**Hand-over after the visit: climbing robot with two arms**

The customer is a small firm that builds access machines to order, about 30 a year, each for a different contractor who maintains steel storage tanks and hulls. Today people on ropes grind and weld there. They want a tethered robot that climbs the steel and works with two arms, set out like a person's upper body, driven from the ground.

What it has to do:

- Climb plate 12 mm thick or more, painted, on shells from 6 m diameter, inside or out, over weld beads 2 mm high.
- Hold at least three times its loaded weight against sliding, also with the power gone.
- Drive at 10 m/min.
- Carry 3 kg on each arm, tool included, anywhere in reach. Reach is at least 500 mm from the shoulder's first bending joint to the tool plate.
- Take the contractors' own tools on ISO 9409-1-31.5-4-M5. The first set is a sander and a TIG torch. The operator must see both tools.
- Weigh no more than 90 kg, because the crews' fall arresters are rated for 100 kg.
- Be no wider than 1100 mm over the chassis, and stand no more than 700 mm off the wall at the head, to pass between staging and shell.
- Take 6 kN on the safety rope's anchor, along the robot and across it. That is the arrester's limit.
- Run from 400 V DC through 100 m of cable, using about 1500 W in normal work.
- Work outdoors in grinding dust and rain, up to 35 °C and in full sun.
- Stop from the robot or from the ground, with every axis held and the arc out.
- Come down when dead without anyone climbing to it.

The contractors' fitters repair on site, so a failed joint should come out as a unit. Works cost should stay near 60,000 euros. The firm won't pay for hard tooling at this volume.

The designer's answer:

## What the wall asks

My mass estimate comes out above the brief (see the check), so I size everything for 106 kg with full payloads: 106 × 9.81 = 1.04 kN. With rubber on painted steel at a friction of 0.5, three times the weight needs 3 × 1.04 / 0.5 = 6.2 kN of pull.

| Way to hold on | Sized for this job | Verdict |
|---|---|---|
| Suction | 6.2 kN at 0.5 bar needs 0.125 m², a cup 350 mm square, sealing over weld beads as it moves | lets go with the pump |
| Electromagnets | same pull | let go with the power |
| Magnetic steel wheels | friction nearer 0.2, so 15.6 kN | too much magnet |
| Fixed permanent magnets, rubber tyres | 6.2 kN | chosen |

Each drive module carries seven 120 × 25 × 25 neodymium bars, arranged so that the flux goes to the wall. Their cover rides 9 mm off the steel, and 7 mm once the tyres give. On 12 mm plate, the thinnest asked for, I estimate 3.6 kN a module, 7.2 kN together, still to be tested.

A robot that faces down peels at the tail. With the centre of mass about 0.2 m off the wall, the tail needs 1.04 × 0.2 / 0.39 = 0.53 kN. Five more bars between the casters give an estimated 1.9 kN.

## Four wheels that stay on a curved shell

All four driven wheels lie on one line, in two pairs, with two casters behind. The robot can then turn on the spot without dragging its drive wheels sideways, and needs two drives instead of four.

On a 6 m shell a rigid axle line would lift one wheel of each pair by (460² − 270²) / (2 × 3000) = 23 mm and take the magnets with it. So each module hangs on a bushed hinge and tilts 10° each way. Inside the shell, where the modules swing outward, it takes asin(364 / (3000 − 234)) = 7.6°.

The ends of each module's magnet row are bent up 10°, because the wall rises toward them when the robot drives round the inside of a shell.

## Arms, waist and head

Six axes would place a tool, but fix the elbow for each tool pose. Two arms working side by side in front of one head need to move their elbows aside, so each gets a seventh axis. A waist sweeps both tools across the work.

From the first pitch axis to the tool plate the arm measures 152 + 104 + 125 + 85 + 110 + 22 = 598 mm. The torso leans 42° forward. That puts the shoulders ahead of the wheels and keeps the head low. A depth camera behind the visor looks down at the tools, and each tool has its own small camera.

## Fifteen joints from one design

A failed joint must come out as a unit, and 30 robots need 450 joints a year. I use one cartridge in four sizes: bought strain wave gear, frameless motor, brake and crossed roller bearing in turned housings. It slides into its housing and is held by radial screws, in the arms under a rubber ring.

The worst case is the arm stretched level, with the payload's centre 50 mm beyond the tool plate. Arm masses are estimates.

| Axis | Needs | Rated / peak, N m |
|---|---|---|
| Shoulder (1, 2) | (3 × 0.648 + 1.11) × 9.81 = 30 | 34 / 57 |
| Elbow (3, 4) | (3 × 0.392 + 0.33) × 9.81 = 15 | 19 / 37 |
| Wrist (5 to 7) | (3 × 0.182 + 0.04) × 9.81 = 6 | 7 / 19 |
| Waist, both arms level | 8.1 × 9.81 = 80 | 96 / 233 |
| Wheel axle, climbing | 1.04 / 2 kN × 133 mm = 69 | 180 / 300 |
| Wheel axle, turning while climbing | 175, estimated | 180 / 300 |

Through its gear each joint brake holds more than the rated torque and slips below the peak. The shoulder's gives 0.32 × 120 = 38 N m. It can therefore stop a moving arm without breaking the gear.

Each wheel drive is a bought 400 W servo motor on a 240:1 right-angle reducer: 1.27 × 240 × 0.6 = 183 N m. At 72°/s on a loaded radius of 133 mm it makes 10.0 m/min.

## The frame and the rope

Two 12 mm keels under an 8 mm deck carry everything. A 15 mm stern plate ties their slanted ends together and holds the rope's swivel hoist ring. With 6 kN pulling straight back, 4.3 kN bends the plate over 152 mm: 163 N m on 1590 mm³ beside the bolt hole, or 102 MPa. The 4.2 kN along the plate adds 21 MPa. The sum, 123 MPa, is about half the 240 MPa yield of 6061-T6. A bent tube across the tail is the handhold.

## Materials and processes at 30 a year

| Pieces | Material | Process, and what it asks |
|---|---|---|
| Deck, keels, module side and back plates, torso plates | 6061-T6 | laser-cut, drilled in jigs; flat shapes |
| Arm housings and links | A356 | cored sand casting, bored; 4 mm walls |
| Wheel rims | A356 | sand casting, turned; 3° draft |
| Cartridge housings, seats and flanges | 6061-T6, 7075-T6 | turned; fits that must run true cut in one chucking |
| Axles, king pins, hinge pins | 42CrMo4 | turned from pre-hardened bar |
| Magnet yokes / covers | S235 / 304 | laser-cut, bent (the tail's yoke is flat); the covers must not be magnetic |
| Box wrap, hoods | 5052-H32 | laser-cut, bent |
| Torso and head shells, joint covers | PA12 | nylon powder printing; no moulds |
| Tyres | rubber, 80 Shore A | raw sheet wrapped on their rims, cured and ground as rollers are, tread cut; no mould |

The cost aim decides here. Milling the hollow arm links from solid would cut most of the block away, and die casting needs the hard tooling that the firm refuses. Sand patterns suit 60 of each a year.

## Power, heat and leads

At 8 A the 100 m tether loses 8 × 1.4 Ω = 11 V. An isolated 3 kW converter makes 48 V on board. The box is sealed against dust, so its units stand on the deck, which has fins and a fan underneath: 165 W / 13 W/K = 13 K over the outside air.

Each arm's power and data run inside, from board to board through the joints' 7 mm wire tubes. Four cores a pole share 14.7 A, or 3.7 A each. Tool camera, sander and torch leads hang outside in loops of about 900 mm, so that a tool can be changed without opening the arm.

A stop trips a safety relay. The welder's supply drops at once. The axes ramp down, and 0.5 s later the contactors open and all brakes close.

## Building it, and getting it off the wall

The order is frame, electronics, modules, torso, arms and box lid. The tail, the magnets and the wheels come last, on a non-magnetic stand. Four M8 screws and two 10 mm dowels at each hinge carry its module.

The magnets have no release. The robot drives onto the steel and off it over a non-magnetic wedge. A battery on the ground can open the wheel brakes through the tether, and the reducers are not self-locking, so a dead robot is winched down on its wheels.

## Check against the brief

| Target | Verdict |
|---|---|
| Three times the weight | to be tested; 7.2 × 0.5 / 1.04 = 3.5 by estimate, or 3.2 facing up, where the weight takes 0.5 kN off the drive wheels; less on wet paint or inside a shell, where the gap grows. **Missed** going up inside a 6 m tank: up to 95² / (2 × 3000) = 1.5 mm more gap costs about 15% of the pull, which leaves (6.1 − 0.5) × 0.5 / 1.04 = 2.7. The magnet bars must be thicker, by what a pull test there and on wet paint shows, and the yoke's front mount, now 5 mm under the reducer, must move to make room; that adds weight and turning torque. With the power gone each module's wheel brake must also hold 3 × 69 = 207 N m at the axle; the motor's order doesn't state a brake torque yet, and must |
| 6 m shells, 2 mm beads | met for tilt (7.6° of 10°); beads to be tested, since on a slanting course inside a shell one caster lifts off, and the front magnets then clear a bead by less than 1 mm; thicker magnet bars squeeze the tyres further and take from that, so they must be in place for the test |
| 10 m/min | met, 10.0 |
| 3 kg at full reach | met by rated torque, with estimated masses |
| Reach 500 mm | met, 598 |
| Tool plate | met: four M5 on a 31.5 mm circle, a 20 mm centring bore and a 5 mm pin hole |
| View of both tools | to be tested |
| 90 kg | **missed**: modules 36, axles and wheels 16.2, centre 27, casters 3.2, torso and head 6.7, arms 10.4, tools 2.3, together about 102 kg. The 12 kg, and what thicker magnet bars add, must come out of all the made pieces of modules, wheels and centre, each worked out again for its load |
| Width 1100 mm | met, 982 over the hub screws on flat steel, about 1050 with both modules at full tilt |
| Height 700 mm | met, 634 on flat steel, about 670 outside a 6 m shell |
| Rope 6 kN | to be proof-tested; stern plate at about 123 of 240 MPa along the robot. A pull across it bends the keels sideways where they stand out behind the deck: that must be worked out before the test, and the keels stiffened there if they fall short |
| 400 V, 100 m | met, 11 V lost at 8 A |
| 1500 W in work | to be tested |
| Dust and rain | to be tested |
| 35 °C in full sun | to be tested; about 58 °C estimated in the box, where the safety relay bears 65 °C |
| Stop | to be tested |
| Dead recovery | to be tested with the tether whole; **missed** if it is cut, since the battery must then be carried up. The box needs a small 24 V battery that bears 58 °C and feeds the rescue relay and both wheel brakes apart from the tether's pair, switched by a hold-to-run radio key on the ground. Its place on the full deck, its charging, an aerial that the aluminium box doesn't shield, and a lock that keeps the key dead while the 400 V is on have to be worked out |
| Joint out as a unit | met, but its bus must first be taken out of its plug and drawn out of the wire tube |
| No hard tooling | met; moulded tyres would need a two-part mould, so they are built up on their rims from raw sheet, and each costs more |
| 60,000 euros | not costed, which takes prices for the bought parts, castings and machining before release; served by one joint design, sand castings, laser-cut plate and printed shells |

What I accept or leave open:

- At 102 kg the crews' 100 kg arresters don't cover the robot. The 90 kg stands. Until 12 kg is found, a trial robot needs its own arrester, rated for 140 kg and still limiting the pull to 6 kN; the customer has yet to be asked about it. Its rating covers the loaded 106 kg and leaves 34 kg for what thicker magnet bars add. The model that follows doesn't have those bars and their moved mount, the lighter pieces or the rescue battery with its radio key yet, and all of them hold up its release.
- Turning while climbing leaves 5 N m of rated torque. Thicker magnet bars take more than that, so a turn then draws on the peak for a few seconds. This stays open: the motors' heat over repeated turns has to be worked out with those bars, and larger motors fitted if it is too much.
- With 3 kg at full stretch the shoulder has 4 N m left, so pressing is done with bent arms.
- The waist's joint turns 90° each way, but the controller stops it at about 64°, where a shoulder meets the box.

design.py (build123d, millimetres) builds the pieces and their assembly, and ends with product, the parts list, where each made piece names the folder of its shop programs. Its other words: bodies: what moves as one, the first standing still; joins: how the copies of a body hold; joints: a tree, each at 0 in the pose drawn; stops: copies that meet at the end of a range; couples: gears, screws, belts and cables; rolls: how it runs on the floor; cables: drawn only; order: each copy with the way it comes from, and how far; show: about six seconds of the product at work; along: threaded on before the wire is fixed; yearly: how many are made in a year; spec: the ratings, loads, sizes and flows of such a product; drives: what moves each axis; tools: tool points with their payload; tolerances: datums, sizes and fits that matter, by piece. Part 1 of 5:

FILE: design.py
"""Wall-climbing robot: two seven-axis arms and a waist on a magnetic four-wheel chassis.

The steel that it drives on is the plane z = 0, and the origin lies under the middle of the drive axles.
Sizes are laid out with forward along +y; HEADING then turns the whole robot about z.
"""

import math
from collections import defaultdict, namedtuple
from dataclasses import dataclass
from functools import cache
from itertools import cycle

from build123d import *


HEADING = 90

# ---------------------------------------------------------------- screws and fits

PITCH = {2: 0.4, 2.5: 0.45, 3: 0.5, 4: 0.7, 5: 0.8, 6: 1, 8: 1.25, 10: 1.5, 12: 1.75}  # ISO 261 coarse
CLEARANCE = {2: 2.4, 2.5: 2.9, 3: 3.4, 4: 4.5, 5: 5.5, 6: 6.6, 8: 9, 10: 11, 12: 13.5}  # ISO 273 medium
SUNK_HEAD = {2.5: 5.6, 3: 6.72, 4: 8.96, 5: 11.2, 6: 13.44, 8: 17.92}  # ISO 10642
CAP_HEAD = {2: (3.8, 1.5), 2.5: (4.5, 2), 3: (5.5, 2.5), 4: (7, 3), 5: (8.5, 4), 6: (10, 5), 8: (13, 6), 10: (16, 8)}  # ISO 4762: head, key
BUTTON_HEAD = {3: (5.7, 1.65, 2), 4: (7.6, 2.2, 2.5), 5: (9.5, 2.75, 3), 6: (10.5, 3.3, 4), 8: (14, 4.4, 5)}  # ISO 7380: head, height, key
TAPPING_D, TAPPING_PILOT, TAPPING_CLEAR, TAPPING_HEAD = 2.9, 2.3, 3.4, (5.5, 2.4)  # ISO 7049, in nylon
LARGE_WASHER = (6.4, 18, 1.6)  # ISO 7093
CIRCLIP = (15.2, 1.1, 1, 2.2, 3.7, 3.3)  # DIN 471, 16 x 1: groove, its width, ring, back, lugs, gap
BORE_CIRCLIP = (37, 1.6, 1.5, 3.4, 5.4, 6.8)  # DIN 472, 35 x 1.5, likewise
LEAD_PLUG, LEAD_SOCKET = (12, 8.5, 15, 26), (16, 11, 20, 4)  # M12 connectors, IEC 61076-2: thread and its length, body and its length
P_CLIPS, P_CLIP_W, P_CLIP_WALL, P_CLIP_LEGS, P_CLIP_M = {5: 11.5, 12: 13.5, 13: 14}, 12, 2.3, 1.8, 5  # each bundle, and from it to the screw
SLIP, PRESS, BOND, END_PLAY = 0.04, 0.03, 0.04, 0.15  # the first three on the diameter
OUTER_FIT, INNER_FIT = 0.02, 0.01  # pressed bearing rings: N7 bores, m5 seats
CLOSE = 0.02  # play of what is centred, and of dowels; their grip too
LEAD_IN = 0.4
SEAL_PRESS, LIP_GRIP = 0.2, 0.2  # of a lip seal in its bore and on its shaft, on the diameter
SEAM = 0.3  # between shells

# ---------------------------------------------------------------- joint cartridges


@dataclass(frozen=True)
class Joint:
    """One size of cartridge. Its axis is z, the output faces +z, and z = 0 is the end face of the housing that it slides into."""

    size: int  # of its strain wave set
    ratio: int
    skin: float  # housing, outside
    d: float  # housing's bore
    count: int  # screws in each circle
    roller: tuple  # crossed roller bearing: bore, outside, width
    seal: tuple  # lip seal in front of it: hub, bore, width
    gear: tuple  # pitch circle, pilot, circular spline's width, cup's length
    boss: tuple  # flexspline's boss: diameter, thickness, bolt circle, thread, screw length
    ties: tuple  # bolt circle, thread, screw length
    dowel: int  # length of the two dowels on that circle, which are as thick as its screws
    side: tuple  # radial screws: thread, length, distance from the end face
    out: tuple  # output flange: thickness, bolt circle, thread
    motor: tuple  # outside, stack, end winding, stator's bore, rotor's bore
    ball: tuple  # rotor bearings: bore, outside, width
    plate: float  # rear plate
    lip: float  # of that plate, behind its bearing
    brake: tuple  # outside, thickness, bolt circle, screw length, N m; through the gear it holds more than the rated torque, and slips under the peak
    torque: tuple  # N m: motor rated; joint rated, which is motor x ratio x 0.7 (gear and seals) or what the gear bears if that is less; the gear's peak
    grams: tuple  # roller bearing, gear set, motor, brake

    roller_back = property(lambda j: ROLLER_FRONT - j.roller[2])
    split = property(lambda j: j.roller_back + ROLLER_PILOT)
    cup_back = property(lambda j: j.roller_back - j.gear[3])
    spline_front = property(lambda j: j.cup_back + j.gear[2])
    nose = property(lambda j: j.spline_front - 0.5)
    ball_front = property(lambda j: j.cup_back - PILOT - BALL_LIP)
    wall_back = property(lambda j: j.ball_front - j.ball[2])
    stack_front = property(lambda j: j.wall_back - COIL_ROOM - j.motor[2])
    stack_back = property(lambda j: j.stack_front - j.motor[1])
    plate_front = property(lambda j: j.stack_back - j.motor[2] - COIL_ROOM - PILOT)
    plate_back = property(lambda j: j.plate_front - j.plate)
    rear_ball = property(lambda j: j.plate_back + j.lip)
    brake_front = property(lambda j: j.plate_back + BRAKE_SEAT)
    brake_back = property(lambda j: j.brake_front - j.brake[1])
    hub_front = property(lambda j: j.brake_front - RING_GAP)
    board_front = property(lambda j: j.brake_back - POST_H)
    code_face = property(lambda j: j.board_front + CODE_GAP)
    shaft_end = property(lambda j: j.board_front + MAGNET_RING_GAP + ENCODER_T + RING_GAP)
    board_back = property(lambda j: j.board_front - BOARD_T)
    flange_front = property(lambda j: FLANGE_BACK + j.out[0])
    roller_stop = property(lambda j: j.roller[1] - 4)
    phase = property(lambda j: 45 if j.count == 4 else 0)
    between = property(lambda j: j.phase + 180 / j.count)


WRIST = Joint(14, 100, 55, 48, 4, (20, 36, 8), (25, 32, 4), (35.6, 38, 4.5, 11), (24, 3.2, 15, 2.5, 8), (43, 2.5, 40), 16, (2.5, 6, 4), (7, 37, 3), (38, 6, 3, 24.5, 18), (15, 21, 4), 2.5, 1, (38, 7, 31, 6, 0.1), (0.1, 7, 19), (40, 55, 55, 46))
ELBOW = Joint(17, 120, 65, 58, 6, (25, 41, 8), (30, 37, 4), (43.2, 46, 5, 12.5), (29, 3.2, 18, 3, 10), (51.5, 3, 50), 18, (2.5, 6, 4), (7, 47, 3), (38, 12, 3, 24.5, 18), (15, 21, 4), 2.5, 1, (38, 7, 31, 6, 0.2), (0.23, 19, 37), (50, 95, 90, 46))
SHOULDER = Joint(20, 120, 75, 68, 6, (30, 55, 10), (40, 50, 4), (50.8, 54, 6, 14), (35, 3.2, 21, 4, 12), (61.5, 3, 55), 18, (2.5, 6, 4), (7, 57, 3), (50, 14, 4, 35, 26), (15, 21, 4), 2.5, 1, (48, 7, 41, 6, 0.32), (0.42, 34, 57), (120, 130, 165, 82))
WAIST = Joint(32, 100, 120, 110, 6, (60, 90, 13), (75, 85, 4), (81.3, 88, 9, 22), (66, 4, 48, 6, 16), (100, 5, 75), 28, (5, 12, 7), (10, 60, 6), (85, 13, 5.5, 63, 51), (15, 32, 9), 7, 3, (56, 10, 48, 12, 1.2), (1.4, 96, 233), (300, 510, 370, 170))
BOSS_SCREWS, BOSS_SPIGOT = 8, (11, 2.5)  # the spigot centres the flexspline on the output flange
DOWEL_SLOT = 0.4  # the slot in a circular spline is so much longer than wide
RADIAL_PAIR = 15  # the radial screws stand in pairs, so many degrees to each side
HOUSING_LIP, FLANGE_BACK, ROLLER_FRONT, ROLLER_PILOT = 3.5, 4, -1, 2
PILOT, BALL_LIP, COIL_ROOM = 1, 1, 0.5
CASE_CORD, CASE_SQUEEZE, CASE_SEAL_AT, CASE_GROOVE = 1.5, 0.25, -2.4, 2  # ISO 3601, round the waist's cartridge, which has no rubber band
SHAFT_BORE, SHAFT_SEAT, SHAFT_SHOULDER, SHAFT_FLAT = 10, 14, 16.6, 6.4  # flats: from the axis; they drive the wave generator and the brake's disc
TUBE_D, TUBE_BORE, TUBE_TOP = 8, 7, -1
SHAFT_SEAL = (TUBE_D, 11, 2.5)  # in the rotor shaft's nose, on the wire tube; with the sealed rotor bearings it keeps the gear's grease from brake and encoder
BRAKE_SEAT, BRAKE_M, BRAKE_HUB, BRAKE_DISC, BRAKE_ANGLE = 0.8, 2.5, 18, (26, 1.4, 2.4), 145  # disc: diameter, and from and to behind the brake's face; the angle is its lead's
ENCODER_T, RING_GAP, MAGNET_RING_GAP, OUTPUT_RING = 2, 0.3, 1.5, (TUBE_D + BOND, 15)  # the joint's only encoder magnet
CODE_DISC, CODE_HUB_L, CODE_GAP = (16, 26, 0.7), 3.9, 2.4  # the motor's optical encoder: bore, outside, thickness
CODE_TRACK, POLE_PAIRS = 10.7, 7  # the track's radius; it has one sine period for each pair of the motor's poles
POST_D, POST_H, POST_CIRCLE, POST_PHASE, POST_M, POST_TAP = 4.5, 3.5, 35, 45, 2, 5.2
PILLAR = (POST_M, 4, 4, 5, 3)  # holds the board of a pitch joint, and takes the cover's screw: thread, flats, height, stud, tapped depth
LEAD_BUSH, LEAD_AT, LEAD_ANGLE = (3, 4.8, 2.5, 0.6), 15.5, 105  # bush: bore, hole, length, flange
WAIST_LEAD_BUSH = (*LEAD_BUSH[:2], WAIST.plate + PILOT, LEAD_BUSH[3])
BOARD_D, BOARD_BORE, BOARD_T = 44, 9, 1.6
BOARD_BUSH = (TUBE_BORE, BOARD_BORE, 2, 0.5)  # the bus turns round it into the wire tube
PHASE_PADS, PHASE_PITCH, PHASE_D, BRAKE_PADS = 14.4, 4.6, 1.3, 17.8  # out along the leads' angle, and apart; the wire; out along the brake's angle
PLUG_AT, PLUG_HIGH, PLUG_IN, PLUG_ON, BUS_D, BUS_BEND = 11, 3, 225, 345, 3.4, 10.4  # both plugs face the board's bore
BUS_PITCH, BUS_COIL = 4, (0.22, 4.5)  # between buses; the spare turn behind a roll joint: its radius in housing bores, and its distance from the board

# ---------------------------------------------------------------- arms

# Rows through a link: z along it, half its width in x, y from and to, and how full the section is (2 is an ellipse).
Housing = namedtuple("Housing", "joint rise front tip sections rows")  # roll joint's output to a pitch barrel; front: the barrel's end face; tip: y of its back at the far end
SHOULDER_HOUSING = Housing(SHOULDER, 98, 19, -68, 40, ((4, 37.5, -37.5, 37.5, 2), (16, 37.5, -37.5, 37.5, 2), (23, 37, -38, 30, 2.1), (31, 35.5, -39, 13, 2.4), (42, 34, -42, -1, 2.8), (57, 34, -49, -8, 3.3), (78, 37, -57, -11, 3.8), (98, 38.5, -62, -12, 4)))
ELBOW_HOUSING = Housing(ELBOW, 104, 18, -62, 40, ((4, 32.5, -32.5, 32.5, 2), (16, 32.5, -32.5, 32.5, 2), (24, 32, -33, 26, 2.1), (34, 30.5, -34, 11, 2.4), (47, 29, -37, -1, 2.8), (64, 29, -44, -8, 3.3), (85, 32, -51, -10, 3.8), (104, 33.5, -56, -11, 4)))
WRIST_HOUSING = Housing(WRIST, 85, 15, -54, 36, ((4, 27.5, -27.5, 27.5, 2), (15, 27.5, -27.5, 27.5, 2), (22, 27, -28, 22, 2.1), (30, 26, -29, 10, 2.4), (40, 24.5, -33, 0, 2.8), (53, 25, -42, -6, 3.3), (69, 27.5, -48, -8, 3.8), (85, 28.5, -51, -9, 4)))
Link = namedtuple("Link", "housing joint length rows")  # pitch joint's output to the next roll joint
UPPER_ARM = Link(SHOULDER_HOUSING, ELBOW, 152, ((8, 30, 23.4, 37.6, 4), (28, 30, 23.4, 37.8, 4), (43, 28.5, 22, 38, 3.6), (56, 29, 13, 37, 3), (66, 30, -4, 35.5, 2.5), (75, 31.5, -24, 34, 2.15), (84, 32.3, -31.5, 33, 2), (100, 32.5, -32.5, 32.5, 2), (152, 32.5, -32.5, 32.5, 2)))
FOREARM = Link(ELBOW_HOUSING, WRIST, 125, ((7, 25, 22.4, 36.6, 4), (24, 25, 22.4, 36.8, 4), (37, 24, 20, 36.5, 3.6), (47, 24.5, 11, 34.5, 3), (54, 25.5, -4, 32.5, 2.5), (61, 26.7, -20, 31, 2.15), (68, 27.3, -26.5, 29.5, 2), (92, 27.5, -27.5, 27.5, 2), (125, 27.5, -27.5, 27.5, 2)))
HAND_LINK = Link(WRIST_HOUSING, WRIST, 110, ((6, 21, 19.4, 33.6, 4), (20, 21, 19.4, 33.8, 4), (31, 21.5, 18, 33.8, 3.6), (38, 23, 9, 32.5, 3), (43, 25, -5, 31.3, 2.5), (47.5, 26.5, -20, 30.2, 2.15), (53.5, 27.3, -26.5, 29, 2), (78, 27.5, -27.5, 27.5, 2), (110, 27.5, -27.5, 27.5, 2)))
LINKS = (UPPER_ARM, FOREARM, HAND_LINK)
CAST_WALL, COVER_WALL, COVER_REACH = 4, 2.4, 3
COVER_SWEEP = 45  # a cover's edge is round so far to each side of the neck, and from there runs square through the flanks
COVER_BOSS, COVER_WELL, COVER_FLOOR = 6.6, 4.4, 1.6
GASKET_GAP, GASKET_SQUEEZE, GASKET_SUNK = 0.8, 0.3, 0.4  # round a back cover
BOARD_ROOM = (BOARD_D + 2, 3)  # milled round a wrist's board, and so far behind it
RING_W, RING_SEAT, RING_PROUD, RING_WALL = 7.5, 1, 0.3, 2.1  # the rings are stretched onto their seats
DISC_T, DISC_FLOOR, DISC_RIM, DISC_EDGE = 16, 4, 4.5, 2.5
CAP_PROUD, CAP_M, CAP_SCREW = 3.5, 2.5, 12
CAP_CORD, CAP_SQUEEZE, CAP_GROOVE, CAP_SEAL_AT = 2, 0.5, 2.7, FLANGE_BACK + DISC_T - 2.3  # ISO 3601
WAY_W, WAY_H = 14, 7.5  # cable way from a disc into its neck
WINDOW_W, WINDOW_R, WINDOW_SHORT = WAY_W + 1, 3.5, 1  # milled through the disc's floor over that way: width, corners, and its end from the rim
POSE = {1: (78, 35, 7, 70, -84, 86, 105), -1: (101, 32, -16, 69, -70, -112, 45)}
LIMITS = (175, 125, 175, 130, 175, 120, 175)  # each way from the stretched arm
ARM_SPEED, WAIST_LIMIT, WAIST_SPEED = 180, 90, 30  # the controller keeps the arms off the chassis; a shoulder reaches the box at 64 degrees of waist

# ---------------------------------------------------------------- tools

TOOL_FACE, TOOL_CIRCLE, TOOL_M, TOOL_PILOT, TOOL_DOWEL = 22, 31.5, 5, 20, 5  # ISO 9409-1-31.5-4-M5
SPIGOT_D, SPIGOT_H, LOCK_PIN_M = 44, 14, 6
SOCKET_D, SOCKET_FLOOR, SOCKET_CIRCLE, SOCKET_M = 60, 7, 32, 4
SOCKET_BACK, SOCKET_WALL = TOOL_FACE + 1, (SOCKET_D - SPIGOT_D) / 2
TOOL_SEAT = TOOL_FACE + SPIGOT_H + SOCKET_FLOOR
SANDER_D, SANDER_H, SANDER_GRIP, PAD_D, PAD_T, PAD_GAP = 62, 54, (38, 62), 110, 16, 3
SANDER_GRIP_ANGLE = -80
HOLDER_D, HOLDER_L, HOLDER_NOSE, TORCH_D, TORCH_SEAT, TORCH_L = 46, 72, 36, 26, 40, 116
TORCH_M, TORCH_STEM, TORCH_PORT, HOSE_COUPLING = 5, (18, 19), (10, 8), (12, 18, 16, 40)  # port: M10 x 1; coupling: neck and grip, and where they end
STALK_M, STALK = 6, ((SOCKET_D / 2, 0), (78, -6), (88, 34))  # foot, elbow and head: out from the tool's axis, and along it
STALK_AT = TOOL_FACE + SPIGOT_H - 5
EYE = (40, 40, 30)

# ---------------------------------------------------------------- waist, torso and head

WAIST_Y, WAIST_TOP, WAIST_DEPTH, WAIST_FLOOR, WAIST_PLUG = 65, 175, 120, 4, 20
WAIST_FLANGE, WAIST_CIRCLE, WAIST_M = (156, 8), 138, 6
TABLE_D, TABLE_T, TABLE_BORE = 140, 12, 30
TABLE_Z = WAIST_TOP + WAIST.flange_front
SHOULDER_X, SHOULDER_Y, SHOULDER_Z, LEAN = 172, 150, 384, 42
CHEEK_X, CHEEK_T, CHEEK_R, CHEEK_FOOT, CHEEK_TOP, CHEEK_KNEE = 38, 10, 52, 46, 56, -110
SOCKET_FLANGE, SOCKET_BOLTS = (100, 8), 87  # shoulder socket
COLLAR, COLLAR_SCREWS, YOKE_SCREW = (140, -36, 54, 8), (0, 10), (62, 44)  # collar plate: width, back, front, thickness
COLLAR_DOWEL, COLLAR_DOWELS = (5, 18, 11), 42  # two in each cheek take its twist, 1.4 kN each at a shoulder's peak: diameter, length, depth in the cheek; apart
NECK_AT, NECK_POST, NECK_CIRCLE, NAPE_FLOOR = 14, (44, 20, 70), 32, 7
SIDE_CLIP, BACK_CLIP, LEAD_RISE = (-39, -110), -91, 30  # screws of the cable clips, on a cheek's face and on its back edge; the leads' angle there
# Rows up the torso: height from the shoulders, half width, half width of the flat back, back, chest, half depth of the flank, corner radius.
TORSO = ((-180, 103, 74, -70, 44, 20, 20), (-130, 123, 80, -76, 64, 26, 24), (-80, 144, 86, -79, 78, 34, 30), (-40, 156, 92, -81, 84, 40, 42), (0, 159, 96, -81, 84, 42, 52), (30, 157, 94, -77, 79, 38, 52), (55, 142, 84, -67, 70, 31, 44), (76, 112, 64, -54, 60, 24, 32), (92, 72, 40, -37, 48, 17, 20), (100, 30, 16, -12, 26, 7, 8))
SHELL = 3
SLEEVE_D, SLEEVE = 84, (136, 161)
YOKE = ((72, 16), (124, 38), (146, 47))  # its edge: from the middle, above the shoulders
HATCH = (134, -168, -118)  # opening in the back: width, from, to
VENT = (28, 5)  # a slit across each of the upper screws
SHELL_SCREWS, SHELL_ANCHOR, SHELL_POST, LEAD_EXIT = ((72, -52), (80, -146)), -70, 12, (112, -66)
HEAD_AT, HEAD_LEAN = (0, 343, 527), 21
# Rows up the head: height from its middle, half width, back, face, fullness.
HEAD = ((-100, 24, -30, 34, 2), (-94, 44, -52, 58, 2.1), (-78, 62, -74, 80, 2.2), (-50, 76, -92, 94, 2.3), (-10, 82, -101, 100, 2.3), (30, 82, -100, 98, 2.3), (62, 75, -88, 86, 2.3), (86, 57, -66, 66, 2.2), (98, 36, -42, 42, 2.1), (103, 12, -14, 14, 2))
VISOR_FROM, VISOR_CHIN = 15, -66
NAPE_EDGE = ((68, 0, -69), (68, 25, -66), (68, 47, -56), (68, 61, -36), (62, 77, -14), (46, 93, 3), (22, 104, 10))  # from the jaw up: from the middle, behind the head's bar, height
NECK_D, NECK_FOOT = 100, 78
HEAD_BAR, HEAD_SCREWS, CAMERA_SCREWS = (5, 13, -26, 14), (50, -16), 45  # bar: from and to in y and z
CAMERA, CAMERA_AT, CAMERA_TILT = (90, 25, 25), (45, 20), 42  # it looks down through the visor at the tools
CAMERA_BRACKET, BRACKET_SCREWS = (60, 5, -4), 4  # width, plate, and its foot's lower edge; the screws' height

# ---------------------------------------------------------------- drive modules

MODULE_X, MODULE_PITCH = 365, 10
WHEEL_D, WHEEL_W, WHEEL_X, RIM_D = 270, 56, 95, 230
AXLE_Z = WHEEL_D / 2
LUGS, LUG_GAP, LUG_DEPTH, LUG_REACH = 36, 9, 6, 25
RIM_BOSS, RIM_T, WEB_T, RIM_DRAFT = (84, 16), 7, 9, 3
HUB_D, HUB_L, HUB_FLANGE, HUB_CIRCLE, HUB_M = 42, 44, (76, 6), 60, 8
AXLE = ((35, 41), (30, 70), (25, 113))  # diameter, up to
AXLE_KEY, WHEEL_KEY = (10, 8, 70, 5), (8, 7, 36, 4)  # DIN 6885 A: width, height, length, depth in the shaft
AXLE_BALL, AXLE_SEAL, AXLE_M = (30, 55, 13), (30, 47, 7), 8  # 6006-2RS, DIN 3760
AXLE_SHIM = (45, 54.9, 1)  # DIN 988, picked between 0.5 and 1.5 to suit the side plate and leave the end play
CARRIER_PILOT, CARRIER_D, CARRIER_T, CARRIER_END, CARRIER_CIRCLE = 64, 92, 8, 66, 78
CARRIER_REACH = 3  # through the side plate into the reducer's centring recess
SIDE_X, SIDE_T = 39, 10
SIDE_OUT = SIDE_X + SIDE_T
REDUCER, REDUCER_BOLTS, REDUCER_HUB, REDUCER_RATIO = (130, 124), (104, 98), 50, 240
MOTOR_KEY, MOTOR_ROTOR = (5, 5, 20, 3), 30
MOTOR_SQUARE, MOTOR_FACE, MOTOR_L, MOTOR_DROP, MOTOR_CIRCLE, MOTOR_PILOT, MOTOR_SHAFT = 60, -118, 138, -22, 70, 50, (14, 30)
WHEEL_TORQUE, WHEEL_SPEED = (180, 300), 72  # N m rated (motor x ratio x 0.6; a turn while climbing takes 175) and peak; degrees a second, for 10 m/min
HOOD = ((-276, 42), (-238, 122), (38, 122), (118, 50), (118, -62))  # along and above the pitched module
HOOD_W, HOOD_T, HOOD_R, TRIM_W, TRIM_DEEP, TRIM_BEVEL = 104, 1.5, 14, 13, 20, 10
BACK_Y, BACK_Z, BACK_T = -270, (-108, 40), 6
BACK_ROW, BACK_PITCH, BACK_SCREWS = 28, 30, 4  # the top row's height; screws down each side
BACK_BAR = (12, 14, 34)  # takes the top row: thickness, from, to
PLUG_Z, PLUG_D, PLUG_THREAD = -70, 26, (20, 11)  # M23, on an M20 x 1.5 panel thread
BELLY_T = 2
# Each row of magnets is a Halbach array, so that the flux goes to the wall. From the front: north to the wall, cross, south to the wall, cross, and again; each cross magnet's north faces its north neighbour.
# The tyres, of 80 Shore A, give 2 under it: across the 7 that are left a module pulls 3.6 kN on 12 mm steel.
# The robot drives onto the steel and off it over a non-magnetic wedge, which opens the gap slowly; a dead one has its wheel brakes opened through the rescue relay, and is winched on its wheels.
MAGNET_GAP, MAGNET, MAGNET_SKIN, YOKE_T, FACET, FACET_ANGLE = 9, (120, 25, 25), 1, 8, 80, 10
MAGNET_M, MAGNET_SUNK = 5, 1.5
# Each kind has its own holes, so that the yoke takes it only in its place and the right way round. A cross magnet's north is its +y
MAGNET_HOLES = {"Magnet": (-40, 40), "South magnet": (-30, 30), "Cross magnet": (-25, 45)}
HALBACH = (("Magnet", 0), ("Cross magnet", 180), ("South magnet", 0), ("Cross magnet", 0))  # along +y of the blocks: each one's kind, and the angle that it is turned by
YOKE_W, YOKE_R, YOKE_WING, FACET_MAGNETS, WING_MAGNETS = 126, 16, 54, 3, 2
BAR_W, BAR_T, BAR_M, BAR_SCREWS, BAR_END_SCREWS = 30, 12, 6, 36, 18  # the bars that carry the yoke; thicker washers under them close the gap
YOKE_UNDER = MAGNET_GAP + MAGNET_SKIN + MAGNET[2]
HINGE_X, HINGE_Y, HINGE_Z, TILT = 222, -190, 234, 10
PIN_D, PIN_HEAD, BUSH, BUSH_PRESS = 16, (22, 3), (18, 17, 24, 1), 0.05  # bush: seat, length, flange, flange's thickness
TONGUE, FORK, FORK_PILOT = (26, 20), ((60, -24, 46), (42, 46, 64), (66, 64, 94)), 30  # fork: diameter, from and to, out from the hinge
FORK_EAR = 40  # over the lands along each ear's edges
FORK_ROOT, TONGUE_CHAMFER = 8, 7  # the radius at the ears' roots, and the chamfer on the tongue's end that clears it
CROSS_CIRCLE, STUB_FLANGE, STUB_D, STUB_NECK = 48, (68, 10), 25, 32
FORK_DOWEL = (10, 24, 15)  # two on the screws' circle take the drive's reaction, 9.4 kN each at its peak: diameter, length, depth in the fork
ANCHOR, ANCHOR_X, ANCHOR_TOP, ANCHOR_SLIT, ANCHOR_SCREW, LEVER_L = (54, 60, 32), 74, 32, 6, 15, 78
LEVER_EYE, TAG_RING, TAG = (70, 37, 5), (50, 1.5), (40, 1, 15)  # eye: along the lever, above its seat, and bore; tag: diameter, thickness, and from its middle to its hole
STUB_GROOVE = (21, 8)  # the clamp screw lies in it, so that the anchor can't slide off

# ---------------------------------------------------------------- centre frame and box

KEEL_X, KEEL_T, KEEL_UNDER, KEEL_NOSE = 70, 12, 125, (95, 130, 140)  # nose: underside, top, end
DECK_Z, DECK_T, DECK_W = 195, 8, 310
NOSE_T, NOSE_L = 10, 164
BEAM_T, BEAM_TOP, BEAM_SCREWS, BEAM_HOLES = 40, 262, 22, (-116, -38, 0, 38, 116)
DECK_SCREWS, FRAME_SCREWS, DECK_HOLE = (-130, -270, -350, -480), (-130, -300, -460), (0, -134)
# Slit rubber bushes that seal round the buses: bore, hole, length, flange, number of bores, oversize
CABLE_BUSH, TABLE_BUSH, SOCKET_BUSH = (BUS_D, 16, 8, 1.5, 3, 1.3), (BUS_D, TABLE_BORE, 6, 1.5, 2, 1.8), (BUS_D, SHOULDER.d - 4, 4, 1.5, 1, 1.4)
BOX = ((-500, DECK_Z), (-520, 217), (-520, 325), (-490, 355), (-138, 355), (-105, 322), (-105, DECK_Z))
BOX_W, BOX_T, BOX_R = 280, 1.5, 16
FRAME_W, FRAME_DEEP, FRAME_LEDGE, FRAME_BEVEL, PANEL_T = 15, 26, 12, 13, 2
NOTCH, NOTCH_WALL, NOTCH_LAP = (124, -150, 292), 4, 12  # width, back, floor
NOTCH_SOCKETS, NOTCH_SOCKET_Z = {"left eye": -42, "head": -14, "right eye": 14, "sander": 42}, 322
PANEL_HOLE = (-200, 284)
RAIL_Y, RAIL_Z, RAIL_D, RAIL_WALL, RAIL_HALF, RAIL_R, RAIL_BEND, RAIL_LEG, RAIL_DROOP = -548, 280, 20, 2, 130, 45, 55, 40, 20
HORN_W, RAIL_CAP_H, RAIL_SCREWS = 46, 19, 32
CASTER_X, CASTER_Y, TRAIL, CASTER_D, CASTER_DOME = 128, -390, 25, 76, (-12, 20)
CASTER_BALL, DOUBLE_BALL = (15, 35, 11), (15, 35, 14)  # 6202-2RS; 4202-2RS next to the wheel and at the swivel's foot
LEG_X, LEG_ARM, LEG_W, LEG_REACH, LEG_TOE = (-42, -15), (92, 106), 42, 16, 13
TAIL, SWIVEL_D, SWIVEL_H, SWIVEL_FLANGE, SWIVEL_CIRCLE = (330, 76, 10), 44, 44, (68, 6), 55
TAIL_GAP, TAIL_MAGNETS, TAIL_YOKE, TAIL_POST, TAIL_BOLTS = 11, 5, (122, 129, 8), 56, 38  # it pulls 1.9 kN, against the peeling of a robot that faces down
TETHER_AT, TETHER_D = (30, -470), 14
TETHER_SOCKET, TETHER_PLUG = (25, 14, 32, 4), (30, 36, 55)  # socket: thread and flange, with their lengths; plug: grip, its end, the boot's end
EARTH_M, EARTH_STUD, EARTH_NUT, EARTH_LUG, EARTH_D = 4, (5.5, 0.8, 10), (7, 3.2, 8.4, 0.6), (0.8, 18, 2.5), 3.4  # stud: flange, its height, length; nut: flats, height, washer; terminal: thickness, length, barrel's height
# Each earth wire has its own screw in the deck: its place, and the way that the wire leaves
EARTH_AT = {"tether": (60, -488, 90), "wrap": (-130, -460, 90), "right panel": (130, -250, -90), "left panel": (-130, -250, -90)}
WRAP_STUD, PANEL_STUD = (-112, -250), (-290, 272)  # on the inside of the box's top and of each panel
KEEL_HEEL, STERN, STERN_M, STERN_SCREWS = 64, (176, 56, 15), 8, 32  # the stern plate lies on the keels' slanted ends, where the hoist ring swings free all round
HOIST_BOLT, HOIST_BUSH, HOIST_RING, HOIST_WASHER = (12, 38), (32, 22), (22, 5, 49, 12), (13, 37, 3)  # ring: radius, wire's radius, and its middle from the bolt and from the plate
STOP_AT, STOP_LEGEND = (-400, 300), (22.3, 60, 0.5)  # on the box's right side; the legend's bore is the panel hole of IEC 60947-5-1
# Units on the deck: middle, and width, length and height, and the angle that it is turned by; each stands on a foot with two screws
Unit = namedtuple("Unit", "x y size turn", defaults=[0])
UNITS = {"Wheel drive": [Unit(x, -294, (34, 130, 84)) for x in (104, -104)], "Computer": [Unit(-86, -432, (52, 100, 110))], "Contactor": [Unit(100, y, (44, 40, 58)) for y in (-403, -465)],
         "Tether converter": [Unit(9, -428, (40, 110, 60), 90)], "Safety relay": [Unit(74, -145, (40, 84, 70), 90)], "Shunt regulator": [Unit(-74, -145, (40, 84, 70), 90)],
         "Converter": [Unit(61, -300, (32, 110, 70))], "Network switch": [Unit(-61, -300, (28, 90, 64))], "Main fuse": [Unit(-25, -468, (24, 46, 36), 90)], "Rescue relay": [Unit(-57, -228, (26, 34, 56), 90)]}
UNIT_FOOT, PATCH_BEND, MAIN_D = (10, 3), 30, 7  # the last is a single core of 10 mm2
# The units pass their heat through their feet into the deck, and a fan blows it off the fins under it. Fan: square, thickness, screws apart, hub
SINK, SINK_Y, FINS, FIN, SINK_SCREWS = (128, 250, 6), -325, 19, (1.6, 28, 7), (91, (-440, -380, -300, -220))  # base; fin: thickness, height, pitch; its screws end between fins
SINK_FAN, SINK_FAN_Y, FAN_GUARD, FAN_LEAD = (120, 25, 105, 46), -285, (1.6, 8), (14, -157)  # guard: wire, and its rings apart
BOX_FAN, BOX_FAN_Z, FAN_M, FAN_BLADES = (50, 15, 40, 24), 276, 4, 7  # on the cross beam, it stirs the air in the box
SOCKETS = {"return": (-20, -65), "supply": (0, -65), "contactor": (20, -65), "drive rail": (20, -44), "precharge": (33, -26), "regulator": (0, 21), "converter": (-32, -32), "computer": (-31, -14), "sander": (31, -4),
           "right drive": (25, 20), "left drive": (-25, 20), "right arm": (20.5, 65), "waist": (0, 65), "left arm": (-20.5, 65)}  # on the power board
PEG_D, DRIVE_PEGS, BUS_PEGS = 3, (8.02, -3.175), (3.85, 5.82)  # Molex Mega-Fit and Micro-Fit
POWER_BOARD, POWER_BOARD_AT, POWER_BOARD_HOLES, STANDOFF_H = (80, 150), (0, -330), (70, 140), 10
STANDOFF = (3, 5.5, STANDOFF_H, 6, 7)

# ---------------------------------------------------------------- leads that hang outside: the link that carries each point, and the point

# Each is about 900 long from the chest to its tool, for the arm's whole range; what is spare hangs in front of the chest
EYE_LOOP = {1: ((0, (85, 205, 232)), (0, (-20, 215, 200)), (0, (-75, 320, 205)), (0, (-35, 450, 290)), (0, (110, 450, 300)), (4, (225, 378, 230)), (4, (282, 422, 195))),
            -1: ((0, (-100, 215, 255)), (0, (-105, 265, 295)), (0, (-165, 255, 350)), (2, (-225, 250, 420)), (2, (-275, 305, 490)), (4, (-340, 340, 510)), (4, (-398, 380, 450)), (4, (-402, 420, 355)), (4, (-394, 444, 260)),
                 (7, (-394, 446, 192)))}
TOOL_LOOP = {1: ((0, (90, 205, 252)), (0, (10, 222, 240)), (0, (-35, 258, 242)), (0, (10, 292, 250)), (0, (110, 280, 275)), (0, (200, 255, 300)), (2, (320, 262, 318)), (4, (440, 322, 285)), (4, (425, 370, 215))),
             -1: ((0, (-95, 210, 232)), (0, (-62, 250, 238)), (0, (-62, 305, 265)), (0, (-112, 305, 310)), (0, (-180, 250, 335)), (2, (-240, 245, 410)), (2, (-290, 290, 440)), (4, (-365, 380, 362)), (4, (-425, 385, 280)),
                  (7, (-455, 395, 225)))}
HOSE_LOOP = ((-180, -400, 165), (-205, -310, 225), (-215, -215, 290), (-200, -135, 310), (-150, -85, 305), (-126, -72, 245), (-93, -66, 212), (-60, -62, 245), (-58, -58, 285))
SERVICE_LOOP = (-94, -46, 300, 200)  # between the box and the torso, for the waist's range: y going down, y coming up, top and bottom
HOSE_D = 8
TETHER_RUN = ((-20, -485, 86), (-200, -480, 150), (-410, -480, 135), (-640, -520, 50), (-760, -540, 22))
TETHER_GRIP = (-150, -481, 134)
ROPE_RUN = ((-270, -560, 130), (-500, -585, 66), (-740, -610, 8))

# ================================================================ features

TOP, FOOT = (Align.CENTER, Align.CENTER, Align.MAX), (Align.CENTER, Align.CENTER, Align.MIN)
BESIDE, FLIP = (Align.MIN, Align.CENTER, Align.MIN), Rot(180, 0, 0)


def polar(radius, angle):
    return radius * math.cos(math.radians(angle)), radius * math.sin(math.radians(angle))


def turned_by(point, angle):
    return tuple(Vector(*point[:2]).rotate(Axis.Z, angle))[:2]


def outline(corners, plane=Plane.XY):
    """A sketch through corners (u, v). A third number rounds that corner, or chamfers it if it is negative."""
    if sum(a[0] * b[1] - a[1] * b[0] for a, b in zip(corners, [*corners[1:], corners[0]])) < 0:
        corners = corners[::-1]
    with BuildSketch(plane) as sketch:
        Polygon(*[c[:2] for c in corners], align=None)
        for u, v, size in (c for c in corners if len(c) == 3):
            corner = sketch.vertices().sort_by_distance((u, v))[0]
            fillet(corner, size) if size > 0 else chamfer(corner, -size)
    return sketch.sketch


def half_section(*corners):
    """The half section of a round piece, through corners (diameter, z)."""
    return outline([(d / 2, *rest) for d, *rest in corners], Plane.XZ)


def tube_section(bore, outside, z0, z1, edge=0):
    broken = (-edge,) if edge else ()
    return half_section((bore, z0), (outside, z0, *broken), (outside, z1, *broken), (bore, z1))


def inset(line, by):
    """An open line of corners, moved to its right."""
    ways = [(Vector(*b) - Vector(*a)).normalized() for a, b in zip(line, line[1:])]
    right = [Vector(w.Y, -w.X) for w in ways]
    return [tuple(Vector(*p) + (a + b) * (by / (1 + a.dot(b))))[:2] for p, a, b in zip(line, [right[0], *right], [*right, right[-1]])]


def rounded(line, radius):
    return [line[0], *((*p, radius) for p in line[1:-1]), line[-1]]


def band(line, radius, outer, inner, plane):
    """The strip between two depths under a line whose corners have that radius."""
    return outline(rounded(inset(line, outer), max(radius - outer, 2)) + rounded(inset(line, inner), max(radius - inner, 2))[::-1], plane)


def seat(at, out):
    """Where a hole starts or a screw's head bears; out points away from the face."""
    return Plane(at, z_dir=out).location


def circle_of(diameter, count, phase, z, up=1):
    return [seat((*polar(diameter / 2, phase + 360 * k / count), z), (0, 0, up)) for k in range(count)]


def star_of(diameter, count, phase, z):
    return [seat((*polar(diameter / 2, angle := phase + 360 * k / count), z), (*polar(1, angle), 0)) for k in range(count)]


def along_line(line, leg, distance, depth, x):
    """A seat on one leg of a line in the y-z plane, so deep under it and facing out."""
    a, b = (Vector(x, *p) for p in line[leg:leg + 2])
    way = (b - a).normalized()
    out = Vector(0, -way.Z, way.Y)
    return seat((a if distance >= 0 else b) + way * distance - out * depth, out)


def sunk(seats, by):
    return [s * Pos(0, 0, -by) for s in seats]


def moved(place, seats):
    return [place * s for s in seats]


def bore(seats, diameter, depth, above=0):
    with Locations(*sunk(seats, -above)):
        Cylinder(diameter / 2, depth + above, align=TOP, mode=Mode.SUBTRACT)


def tap(seats, m, depth, blind=True, above=0):
    bore(seats, m, depth, above)
    if blind:
        bore(seats, m - PITCH[m], depth + 2 * PITCH[m])


def clear(seats, m, depth, above=0):
    bore(seats, CLEARANCE[m], depth, above)


def countersink(seats, m, depth, above=0):
    clear(seats, m, depth)
    with Locations(*sunk(seats, -above)):
        Cone(CLEARANCE[m] / 2, SUNK_HEAD[m] / 2 + above, (SUNK_HEAD[m] - CLEARANCE[m]) / 2 + above, align=TOP, mode=Mode.SUBTRACT)


def even(rows, count):
    """Rows at even steps, on curves that pass through the given ones and never overshoot them."""
    steps = [math.hypot(b[0] - a[0], max(abs(v - u) for u, v in zip(a[1:4], b[1:4])) / 2) for a, b in zip(rows, rows[1:])]
    rates = [[(v - u) / h for u, v in zip(a, b)] for a, b, h in zip(rows, rows[1:], steps)]
    slopes = [rates[0], *([2 * p * q / (p + q) if p * q > 0 else 0 for p, q in zip(a, b)] for a, b in zip(rates, rates[1:])), rates[-1]]
    out = []
    for i in range(count):
        s, k = i * sum(steps) / (count - 1), 0
        while k < len(steps) - 1 and s > steps[k]:
            s, k = s - steps[k], k + 1
        t, h = s / steps[k], steps[k]
        out.append([(1 + 2 * t) * (1 - t) ** 2 * a + t * (1 - t) ** 2 * h * p + t * t * (3 - 2 * t) * b + t * t * (t - 1) * h * q for a, b, p, q in zip(rows[k], rows[k + 1], slopes[k], slopes[k + 1])])
    return out


def oval(z, half, y0, y1, full):
    ways = [polar(1, -90 + 15 * k) for k in range(24)]
    points = [Vector(half * c / (r := (abs(c) ** full + abs(s) ** full) ** (1 / full)), (y0 + y1) / 2 + (y1 - y0) / 2 * s / r, z) for c, s in ways]
    return Wire([Edge.make_spline(points, periodic=True, parameters=list(range(25)))])


def lofted(rows, count=22):
    return Solid.make_loft([oval(*row) for row in even(rows, count)])


def hollowed(rows, wall):
    """The rows of the room inside a wall."""
    near = [(rows[max(k - 1, 0)], rows[min(k + 1, len(rows) - 1)]) for k in range(len(rows))]
    return [(row[0], *(row[i] + sign * wall * math.hypot(1, (b[i] - a[i]) / (b[0] - a[0])) for i, sign in ((1, -1), (2, 1), (3, -1))), row[4]) for row, (a, b) in zip(rows, near)]


# ================================================================ joint cartridge: made pieces


def tie_seats(j, z, up=-1):
    return circle_of(j.ties[0], j.count, j.between, z, up)


def dowel_seats(j, z):
    """The dowels carry the gear's reaction from the gear seat into the bearing housing; the first takes it from the circular spline."""
    return circle_of(j.ties[0], 2, j.phase, z, -1)


def dowel_reach(j):
    """How far a dowel stands out of each side of the gear seat."""
    return (j.dowel - j.split + j.spline_front) / 2


def boss_seats(j, z):
    return circle_of(j.boss[2], BOSS_SCREWS, 0, z, -1)


def post_seats(z):
    return circle_of(POST_CIRCLE, 3, POST_PHASE, z, -1)


def brake_seats(j, z):
    return circle_of(j.brake[2], 3, POST_PHASE, z)


def radial_seats(j, diameter, z):
    return [s for aside in (-RADIAL_PAIR, RADIAL_PAIR) for s in star_of(diameter, j.count, j.phase + aside, z)]


def case_seats(j, diameter, in_barrel=False):
    """The radial screws that hold a cartridge in its housing; a barrel has none that face its neck."""
    return [s for s in radial_seats(j, diameter, -j.side[2]) if not in_barrel or Plane(s).z_dir.get_angle(Vector(0, 1, 0)) > RADIAL_PAIR + 1]


def collar_seats(j, diameter):
    """The radial screws that hold a collar on an output flange."""
    return radial_seats(j, diameter, FLANGE_BACK + j.side[2])


def output_seats(j, z):
    return circle_of(j.out[1], j.count, j.phase, z)


def screw_circle(j):
    """The diameter at which radial screw heads lie, just under their ring."""
    return j.skin - 2 * RING_SEAT - 0.4


CASE_SEAL = WAIST.d - 2 * (CASE_CORD - CASE_SQUEEZE)


def make_bearing_housing(j):
    with BuildPart() as p:
        revolve(half_section((j.seal[1], ROLLER_FRONT), (j.seal[1], HOUSING_LIP, -LEAD_IN), (j.skin, HOUSING_LIP, -LEAD_IN), (j.skin, 0), (j.d - SLIP, 0),
                             (j.d - SLIP, j.split, -LEAD_IN), (j.roller[1], j.split, -LEAD_IN), (j.roller[1], ROLLER_FRONT)), Axis.Z)
        if j is WAIST:
            revolve(tube_section(CASE_SEAL, j.d, CASE_SEAL_AT - CASE_GROOVE / 2, CASE_SEAL_AT + CASE_GROOVE / 2), Axis.Z, mode=Mode.SUBTRACT)
        tap(tie_seats(j, j.split), j.ties[1], j.plate_back + j.ties[2] - j.split + 2 * PITCH[j.ties[1]])
        tap(case_seats(j, j.d), j.side[0], (j.d - j.roller[1]) / 2 + 0.5, blind=False)
        bore(dowel_seats(j, j.split), j.ties[1] + CLOSE, dowel_reach(j) + 1)
    return p.part


def make_gear_seat(j):
    """Clamps the roller bearing's outer ring, and centres the circular spline on it."""
    d, front = j.d - 0.2, j.split - END_PLAY
    with BuildPart() as p:
        revolve(half_section((j.roller[1], front, -LEAD_IN), (d, front, -LEAD_IN), (d, j.spline_front, -LEAD_IN), (j.gear[1], j.spline_front, -0.3), (j.gear[1], j.roller_back - 2),
                             (j.roller_stop, j.roller_back - 2), (j.roller_stop, j.roller_back), (j.roller[1], j.roller_back)), Axis.Z)
        clear(tie_seats(j, j.spline_front), j.ties[1], front - j.spline_front)
        bore(dowel_seats(j, j.spline_front), j.ties[1] - CLOSE, front - j.spline_front)
    return p.part


def make_output_flange(j):
    """The lip seal runs on its hub, which is hard anodised and polished."""
    hub, shoulder, roller = j.seal[0], j.roller[0] + 5, j.roller[0] + INNER_FIT
    hub_end = [(hub, ROLLER_FRONT + 0.5, -LEAD_IN), (shoulder, ROLLER_FRONT + 0.5), (shoulder, ROLLER_FRONT)] if hub > shoulder else [(hub, ROLLER_FRONT, -LEAD_IN)]
    spigot, tip = BOSS_SPIGOT[0] - CLOSE, j.roller_back - BOSS_SPIGOT[1]
    with BuildPart() as p:
        revolve(half_section((TUBE_D + BOND, tip, -0.3), (TUBE_D + BOND, TUBE_TOP), (TUBE_BORE, TUBE_TOP), (TUBE_BORE, j.flange_front - 8), (TUBE_BORE + 16, j.flange_front),
                             (j.d - SLIP, j.flange_front, -LEAD_IN), (j.d - SLIP, FLANGE_BACK), (hub, FLANGE_BACK), *hub_end, (roller, ROLLER_FRONT), (roller, j.roller_back, -0.3),
                             (spigot, j.roller_back), (spigot, tip, -0.3)), Axis.Z)
        tap(boss_seats(j, j.roller_back), j.boss[3], j.boss[4] - j.boss[1] + 2 * PITCH[j.boss[3]])
        tap(output_seats(j, j.flange_front), j.out[2], j.out[0], blind=j is WAIST)
        if j is not WAIST:
            tap(collar_seats(j, j.d), j.side[0], j.side[1] - 1)
    return p.part


def tube_end(j):
    return j.board_front + MAGNET_RING_GAP


def make_wire_tube(j):
    """Keeps the cable off the rotor shaft, and carries the output's angle back to the board."""
    with BuildPart() as p:
        revolve(tube_section(TUBE_BORE, TUBE_D, tube_end(j), TUBE_TOP), Axis.Z)
    return p.part


def make_motor_housing(j):
    """The front bearing's thin outer ring is bonded in, so that it keeps its clearance."""
    d, lip, ball = j.d - 0.2, j.ball[1] - 2, j.ball[1] + CLOSE
    with BuildPart() as p:
        revolve(half_section((j.gear[1], j.cup_back, -0.3), (d, j.cup_back, -LEAD_IN), (d, j.plate_front, -LEAD_IN), (j.motor[0] + BOND, j.plate_front, -0.3), (j.motor[0] + BOND, j.stack_front),
                             (j.motor[0] - 1.6, j.stack_front), (j.motor[0] - 1.6, j.wall_back), (ball, j.wall_back, -0.3), (ball, j.ball_front), (lip, j.ball_front),
                             (lip, j.cup_back - PILOT), (j.gear[1], j.cup_back - PILOT)), Axis.Z)
        clear(tie_seats(j, j.plate_front), j.ties[1], j.cup_back - j.plate_front)
    return p.part

def make_rotor_shaft(j):
    nose, rotor, end, ball, rear = j.nose, j.motor[4] - BOND, SHAFT_SEAT - BOND, j.ball[0] + INNER_FIT, j.rear_ball + j.ball[2]
    _, seal, deep = SHAFT_SEAL
    with BuildPart() as p:
        revolve(half_section((SHAFT_BORE, nose - deep), (seal, nose - deep), (seal, nose, -0.3), (end, nose, -0.3), (end, j.cup_back), (ball, j.cup_back), (ball, j.wall_back), (SHAFT_SHOULDER, j.wall_back),
                             (SHAFT_SHOULDER, j.stack_front + 1.5), (j.motor[4] + 2, j.stack_front + 1.5), (j.motor[4] + 2, j.stack_front), (rotor, j.stack_front), (rotor, j.stack_back, -0.3),
                             (SHAFT_SHOULDER, j.stack_back), (SHAFT_SHOULDER, rear), (ball, rear), (ball, j.hub_front), (end, j.hub_front),
                             (end, j.shaft_end, -0.3), (SHAFT_BORE, j.shaft_end)), Axis.Z)
        for start, long in ((j.cup_back, nose - j.cup_back), (j.shaft_end, j.hub_front - j.shaft_end)):
            with Locations((SHAFT_FLAT, 0, start)):
                Box(2, SHAFT_SEAT, long, align=BESIDE, mode=Mode.SUBTRACT)
    return p.part


def lead_seat(j):
    under_brake = lead_radius(j) < j.brake[0] / 2
    return seat((*polar(lead_radius(j), LEAD_ANGLE), j.brake_front if under_brake else j.plate_back), (0, 0, -1))


def make_rear_plate(j):
    """The rotor's rear bearing slides in it, and is bonded where it settles. A recess centres the brake."""
    ball, recess = j.ball[1] + BOND, j.brake[0] + SLIP
    d, boss, top, spigot = j.d - 0.2, j.ball[1] + 3, j.rear_ball + j.ball[2], j.plate_front + PILOT
    with BuildPart() as p:
        revolve(half_section((recess, j.brake_front), (recess, j.plate_back, -0.3), (d, j.plate_back), (d, j.plate_front, -LEAD_IN), (j.motor[0], j.plate_front), (j.motor[0], spigot, -0.3),
                             (boss, spigot), (boss, top), (ball, top, -0.3), (ball, j.brake_front)), Axis.Z)
        countersink(brake_seats(j, spigot), BRAKE_M, spigot - j.brake_front)
        clear(tie_seats(j, j.plate_back), j.ties[1], j.plate)
        bore([lead_seat(j)], LEAD_BUSH[1], j.plate + PILOT)
    return p.part


def lead_radius(j):
    """Under the stator's end winding."""
    return max(LEAD_AT, j.motor[3] / 2 + 2.5)


def make_driver_board():
    with BuildPart() as p:
        with BuildSketch():
            Circle(BOARD_D / 2)
            Circle(BOARD_BORE / 2, mode=Mode.SUBTRACT)
            with PolarLocations(POST_CIRCLE / 2, 3, -POST_PHASE):
                Circle(1.1, mode=Mode.SUBTRACT)
        extrude(amount=BOARD_T)
    return p.part


# ================================================================ joint cartridge: bought pieces


def make_ring(bore_d, outside, width):
    with BuildPart() as p:
        revolve(tube_section(bore_d, outside, 0, width), Axis.Z)
    return p.part


def race(bearing):
    return bearing[0] + 0.32 * (bearing[1] - bearing[0])


def make_inner_ring(bearing):
    return make_ring(bearing[0], race(bearing), bearing[2])


def make_outer_ring(bearing):
    with BuildPart() as p:
        shield, rim, width = race(bearing) + 0.1, bearing[1] - 0.4 * (bearing[1] - bearing[0]), bearing[2]
        revolve(half_section((shield, 0.3), (rim, 0.3), (rim, 0), (bearing[1], 0), (bearing[1], width), (rim, width), (rim, width - 0.3), (shield, width - 0.3)), Axis.Z)
    return p.part


def make_lip_seal(shaft, bore_d, width):
    """Open toward the grease, which is at z = 0; the second lip keeps grit out."""
    lip, outside, (relief, neck, case) = shaft - LIP_GRIP, bore_d + SEAL_PRESS, (shaft + share * (bore_d - shaft) for share in (0.15, 0.4, 0.7))
    corners = ((case, 0), (outside, 0), (outside, 1), (lip, 1), (lip, 0.85), (relief, 0.75), (relief, 0.5), (lip, 0.35), (lip, 0.2), (neck, 0.2), (neck, 0.7), (case, 0.7))
    with BuildPart() as p:
        revolve(half_section(*((d, share * width) for d, share in corners)), Axis.Z)
    return p.part


def make_o_ring(inside, cord):
    with BuildPart() as p:
        Torus((inside + cord) / 2, cord / 2)
    return p.part


def make_circular_spline(j):
    """Its pilot alone centres it. One dowel, in a radial slot, clocks it and takes what the tie screws' friction doesn't; the other stands clear."""
    teeth, pilot, d = j.gear[0] + 0.2, j.gear[1] - 0.02, j.d - 0.2
    with BuildPart() as p:
        revolve(half_section((teeth, j.cup_back - PILOT + 0.1), (pilot, j.cup_back - PILOT + 0.1), (pilot, j.cup_back), (d, j.cup_back), (d, j.spline_front), (pilot, j.spline_front),
                             (pilot, j.spline_front + PILOT), (teeth, j.spline_front + PILOT)), Axis.Z)
        clear(tie_seats(j, j.cup_back) + dowel_seats(j, j.cup_back)[1:], j.ties[1], j.gear[2])
        with BuildSketch(Plane.XY.offset(j.cup_back)), PolarLocations(j.ties[0] / 2, 1, j.phase):
            SlotCenterToCenter(DOWEL_SLOT, j.ties[1] + CLOSE)
        extrude(amount=j.gear[2], mode=Mode.SUBTRACT)
    return p.part


def make_flexspline(j):
    floor, cup = j.roller_back - j.boss[1], j.gear[0]
    with BuildPart() as p:
        revolve(half_section((BOSS_SPIGOT[0], j.roller_back), (j.boss[0], j.roller_back), (j.boss[0], floor + 0.5), (cup, floor + 0.5), (cup, j.cup_back), (cup - 1, j.cup_back), (cup - 1, floor), (BOSS_SPIGOT[0], floor)), Axis.Z)
        clear(boss_seats(j, floor), j.boss[3], j.boss[1])
    return p.part


def make_wave_generator(j):
    with BuildPart() as p:
        revolve(tube_section(SHAFT_SEAT, j.gear[0] - 1.1, j.cup_back, j.nose), Axis.Z)
        with Locations((SHAFT_FLAT + SLIP, 0, j.cup_back)):
            Box(2, SHAFT_SEAT, j.nose - j.cup_back, align=BESIDE)
    return p.part


def make_stator(j):
    outside, _, ends, inside, _ = j.motor
    front, back = j.stack_front, j.stack_back
    with BuildPart() as p:
        revolve(half_section((inside, front), (inside + 1, front), (inside + 1, front + ends, 1), (outside - 3, front + ends, 1), (outside - 3, front), (outside, front), (outside, back),
                             (outside - 3, back), (outside - 3, back - ends, 1), (inside + 1, back - ends, 1), (inside + 1, back), (inside, back)), Axis.Z)
    return p.part


def make_rotor(j):
    with BuildPart() as p:
        revolve(tube_section(j.motor[4], j.motor[3] - 1, j.stack_back, j.stack_front), Axis.Z)
    return p.part


def make_brake(j):
    """Coil, springs, armature and friction plate, with three posts for the board and a notch for the motor's lead."""
    (disc_d, near, far), front, inside = BRAKE_DISC, j.brake_front, BRAKE_HUB + 1
    with BuildPart() as p:
        revolve(tube_section(inside, j.brake[0], j.brake_back, front, 0.3), Axis.Z)
        revolve(tube_section(0, disc_d + 0.6, front - far - 0.1, front - near + 0.1), Axis.Z, mode=Mode.SUBTRACT)
        with Locations(*post_seats(j.board_front)):
            Cylinder(POST_D / 2, 2 * POST_H, align=TOP)
        with Locations(Rot(0, 0, LEAD_ANGLE) * Pos(lead_radius(j) - 2, 0, j.brake_back)):
            Box(10, 4, j.brake[1], align=BESIDE, mode=Mode.SUBTRACT)
        bore([lead_seat(j) * FLIP], LEAD_BUSH[1] + 2.4, 1)
        bore(post_seats(j.board_front), POST_M, POST_TAP)
        bore(brake_seats(j, front), BRAKE_M, j.brake[1] - 2.5)
    return p.part


def make_brake_disc(j):
    disc_d, near, far = BRAKE_DISC
    back = j.code_face + CODE_HUB_L
    with BuildPart() as p:
        revolve(tube_section(SHAFT_SEAT, BRAKE_HUB, back, j.hub_front), Axis.Z)
        revolve(tube_section(SHAFT_SEAT, disc_d, j.brake_front - far, j.brake_front - near), Axis.Z)
        with Locations((SHAFT_FLAT + SLIP, 0, back)):
            Box(1, SHAFT_SEAT / 2, j.hub_front - back, align=BESIDE)
    return p.part


def make_code_disc():
    """Its hub is centred on the rotor shaft, and its track lies round the output's magnet."""
    (inside, outside, thick), seat_from = CODE_DISC, WRIST.shaft_end - WRIST.code_face
    with BuildPart() as p:
        revolve(half_section((inside, 0), (outside, 0), (outside, thick), (BRAKE_HUB, thick), (BRAKE_HUB, CODE_HUB_L), (SHAFT_SEAT, CODE_HUB_L), (SHAFT_SEAT, seat_from), (inside, seat_from)), Axis.Z)
    return p.part


# ================================================================ arm


def barrel(h):
    """Where a pitch housing holds its cartridge."""
    return Pos(0, h.front, h.rise) * Rot(-90, 0, 0)


def housing_rows(h, wall):
    """The rows of a pitch housing's neck, closed round the back of its barrel."""
    rows = hollowed(h.rows, wall) if wall else list(h.rows)
    _, half, y0, y1, full = rows[-1]
    for angle in (15, 30, 45, 58, 70, 80, 86):
        across, along = polar(1, angle)
        back = y0 + (h.tip - h.rows[-1][2]) * along
        thick = (y1 - back) / 2 * (1 - along ** full) ** (1 / full)
        rows.append((h.rise + half * along, half * across, (y1 + back) / 2 - thick, (y1 + back) / 2 + thick, full - (full - 2.4) * along ** 2))
    return rows


@cache
def housing_skin(h, wall=0):
    return lofted(housing_rows(h, wall), h.sections)


@cache
def housing_room(h):
    step = h.joint.d / 2 - 3.5
    rows = hollowed(h.rows, CAST_WALL)
    rows = [(z, min(half, step), max(y0, -step), min(y1, step), full) if k < 3 else (z, min(half, step - 1), y0, y1, full) for k, (z, half, y0, y1, full) in enumerate(rows[:-1])]
    return lofted([(rows[0][0] + 2, *rows[0][1:]), *rows[1:]], 36)


def cover_ledge(j):
    """From the barrel's axis to the ledges on both sides of the neck."""
    return polar(j.skin / 2 + COVER_REACH, COVER_SWEEP)[0]


def cover_pocket(h, gap=0):
    """The cover's pocket, less a gap at its floor and its wall."""
    j = h.joint
    with BuildSketch(Plane(barrel(h) * Pos(0, 0, j.plate_back - gap) * FLIP)) as pocket:
        Circle(j.skin / 2 + COVER_REACH - gap)
        with Locations((0, gap - cover_ledge(j))):
            Rectangle(2 * j.skin, 2 * j.skin, align=(Align.CENTER, Align.MIN))
    return Solid.extrude(pocket.sketch.face(), (0, -50, 0))


def ring_rebate(j, z0, z1):
    return tube_section(j.skin - 2 * RING_SEAT, j.skin + 2, z0, z1)


def make_pitch_housing(h):
    j = h.joint
    with BuildPart() as p:
        add(housing_skin(h))
        with Locations(barrel(h)):
            Cylinder(j.skin / 2, -j.plate_back - 2, align=TOP)
        add(cover_pocket(h), mode=Mode.SUBTRACT)
        add(housing_room(h), mode=Mode.SUBTRACT)
        revolve(barrel(h) * half_section((0, 1), (j.d + 2 + 2 * LEAD_IN, 1), (j.d, -LEAD_IN), (j.d, j.plate_back - 1), (0, j.plate_back - 1)), Axis((0, 0, h.rise), (0, 1, 0)), mode=Mode.SUBTRACT)
        revolve(barrel(h) * ring_rebate(j, -RING_W, 1), Axis((0, 0, h.rise), (0, 1, 0)), mode=Mode.SUBTRACT)
        revolve(half_section((0, FLANGE_BACK - 1), (j.d + 2 + 2 * LEAD_IN, FLANGE_BACK - 1), (j.d, FLANGE_BACK + LEAD_IN), (j.d, j.flange_front), (0, j.flange_front)), Axis.Z, mode=Mode.SUBTRACT)
        revolve(ring_rebate(j, FLANGE_BACK - 1, FLANGE_BACK + RING_W), Axis.Z, mode=Mode.SUBTRACT)
        countersink(moved(barrel(h), case_seats(j, screw_circle(j), in_barrel=True)) + collar_seats(j, screw_circle(j)), j.side[0], 3, above=0.3)
    return p.part
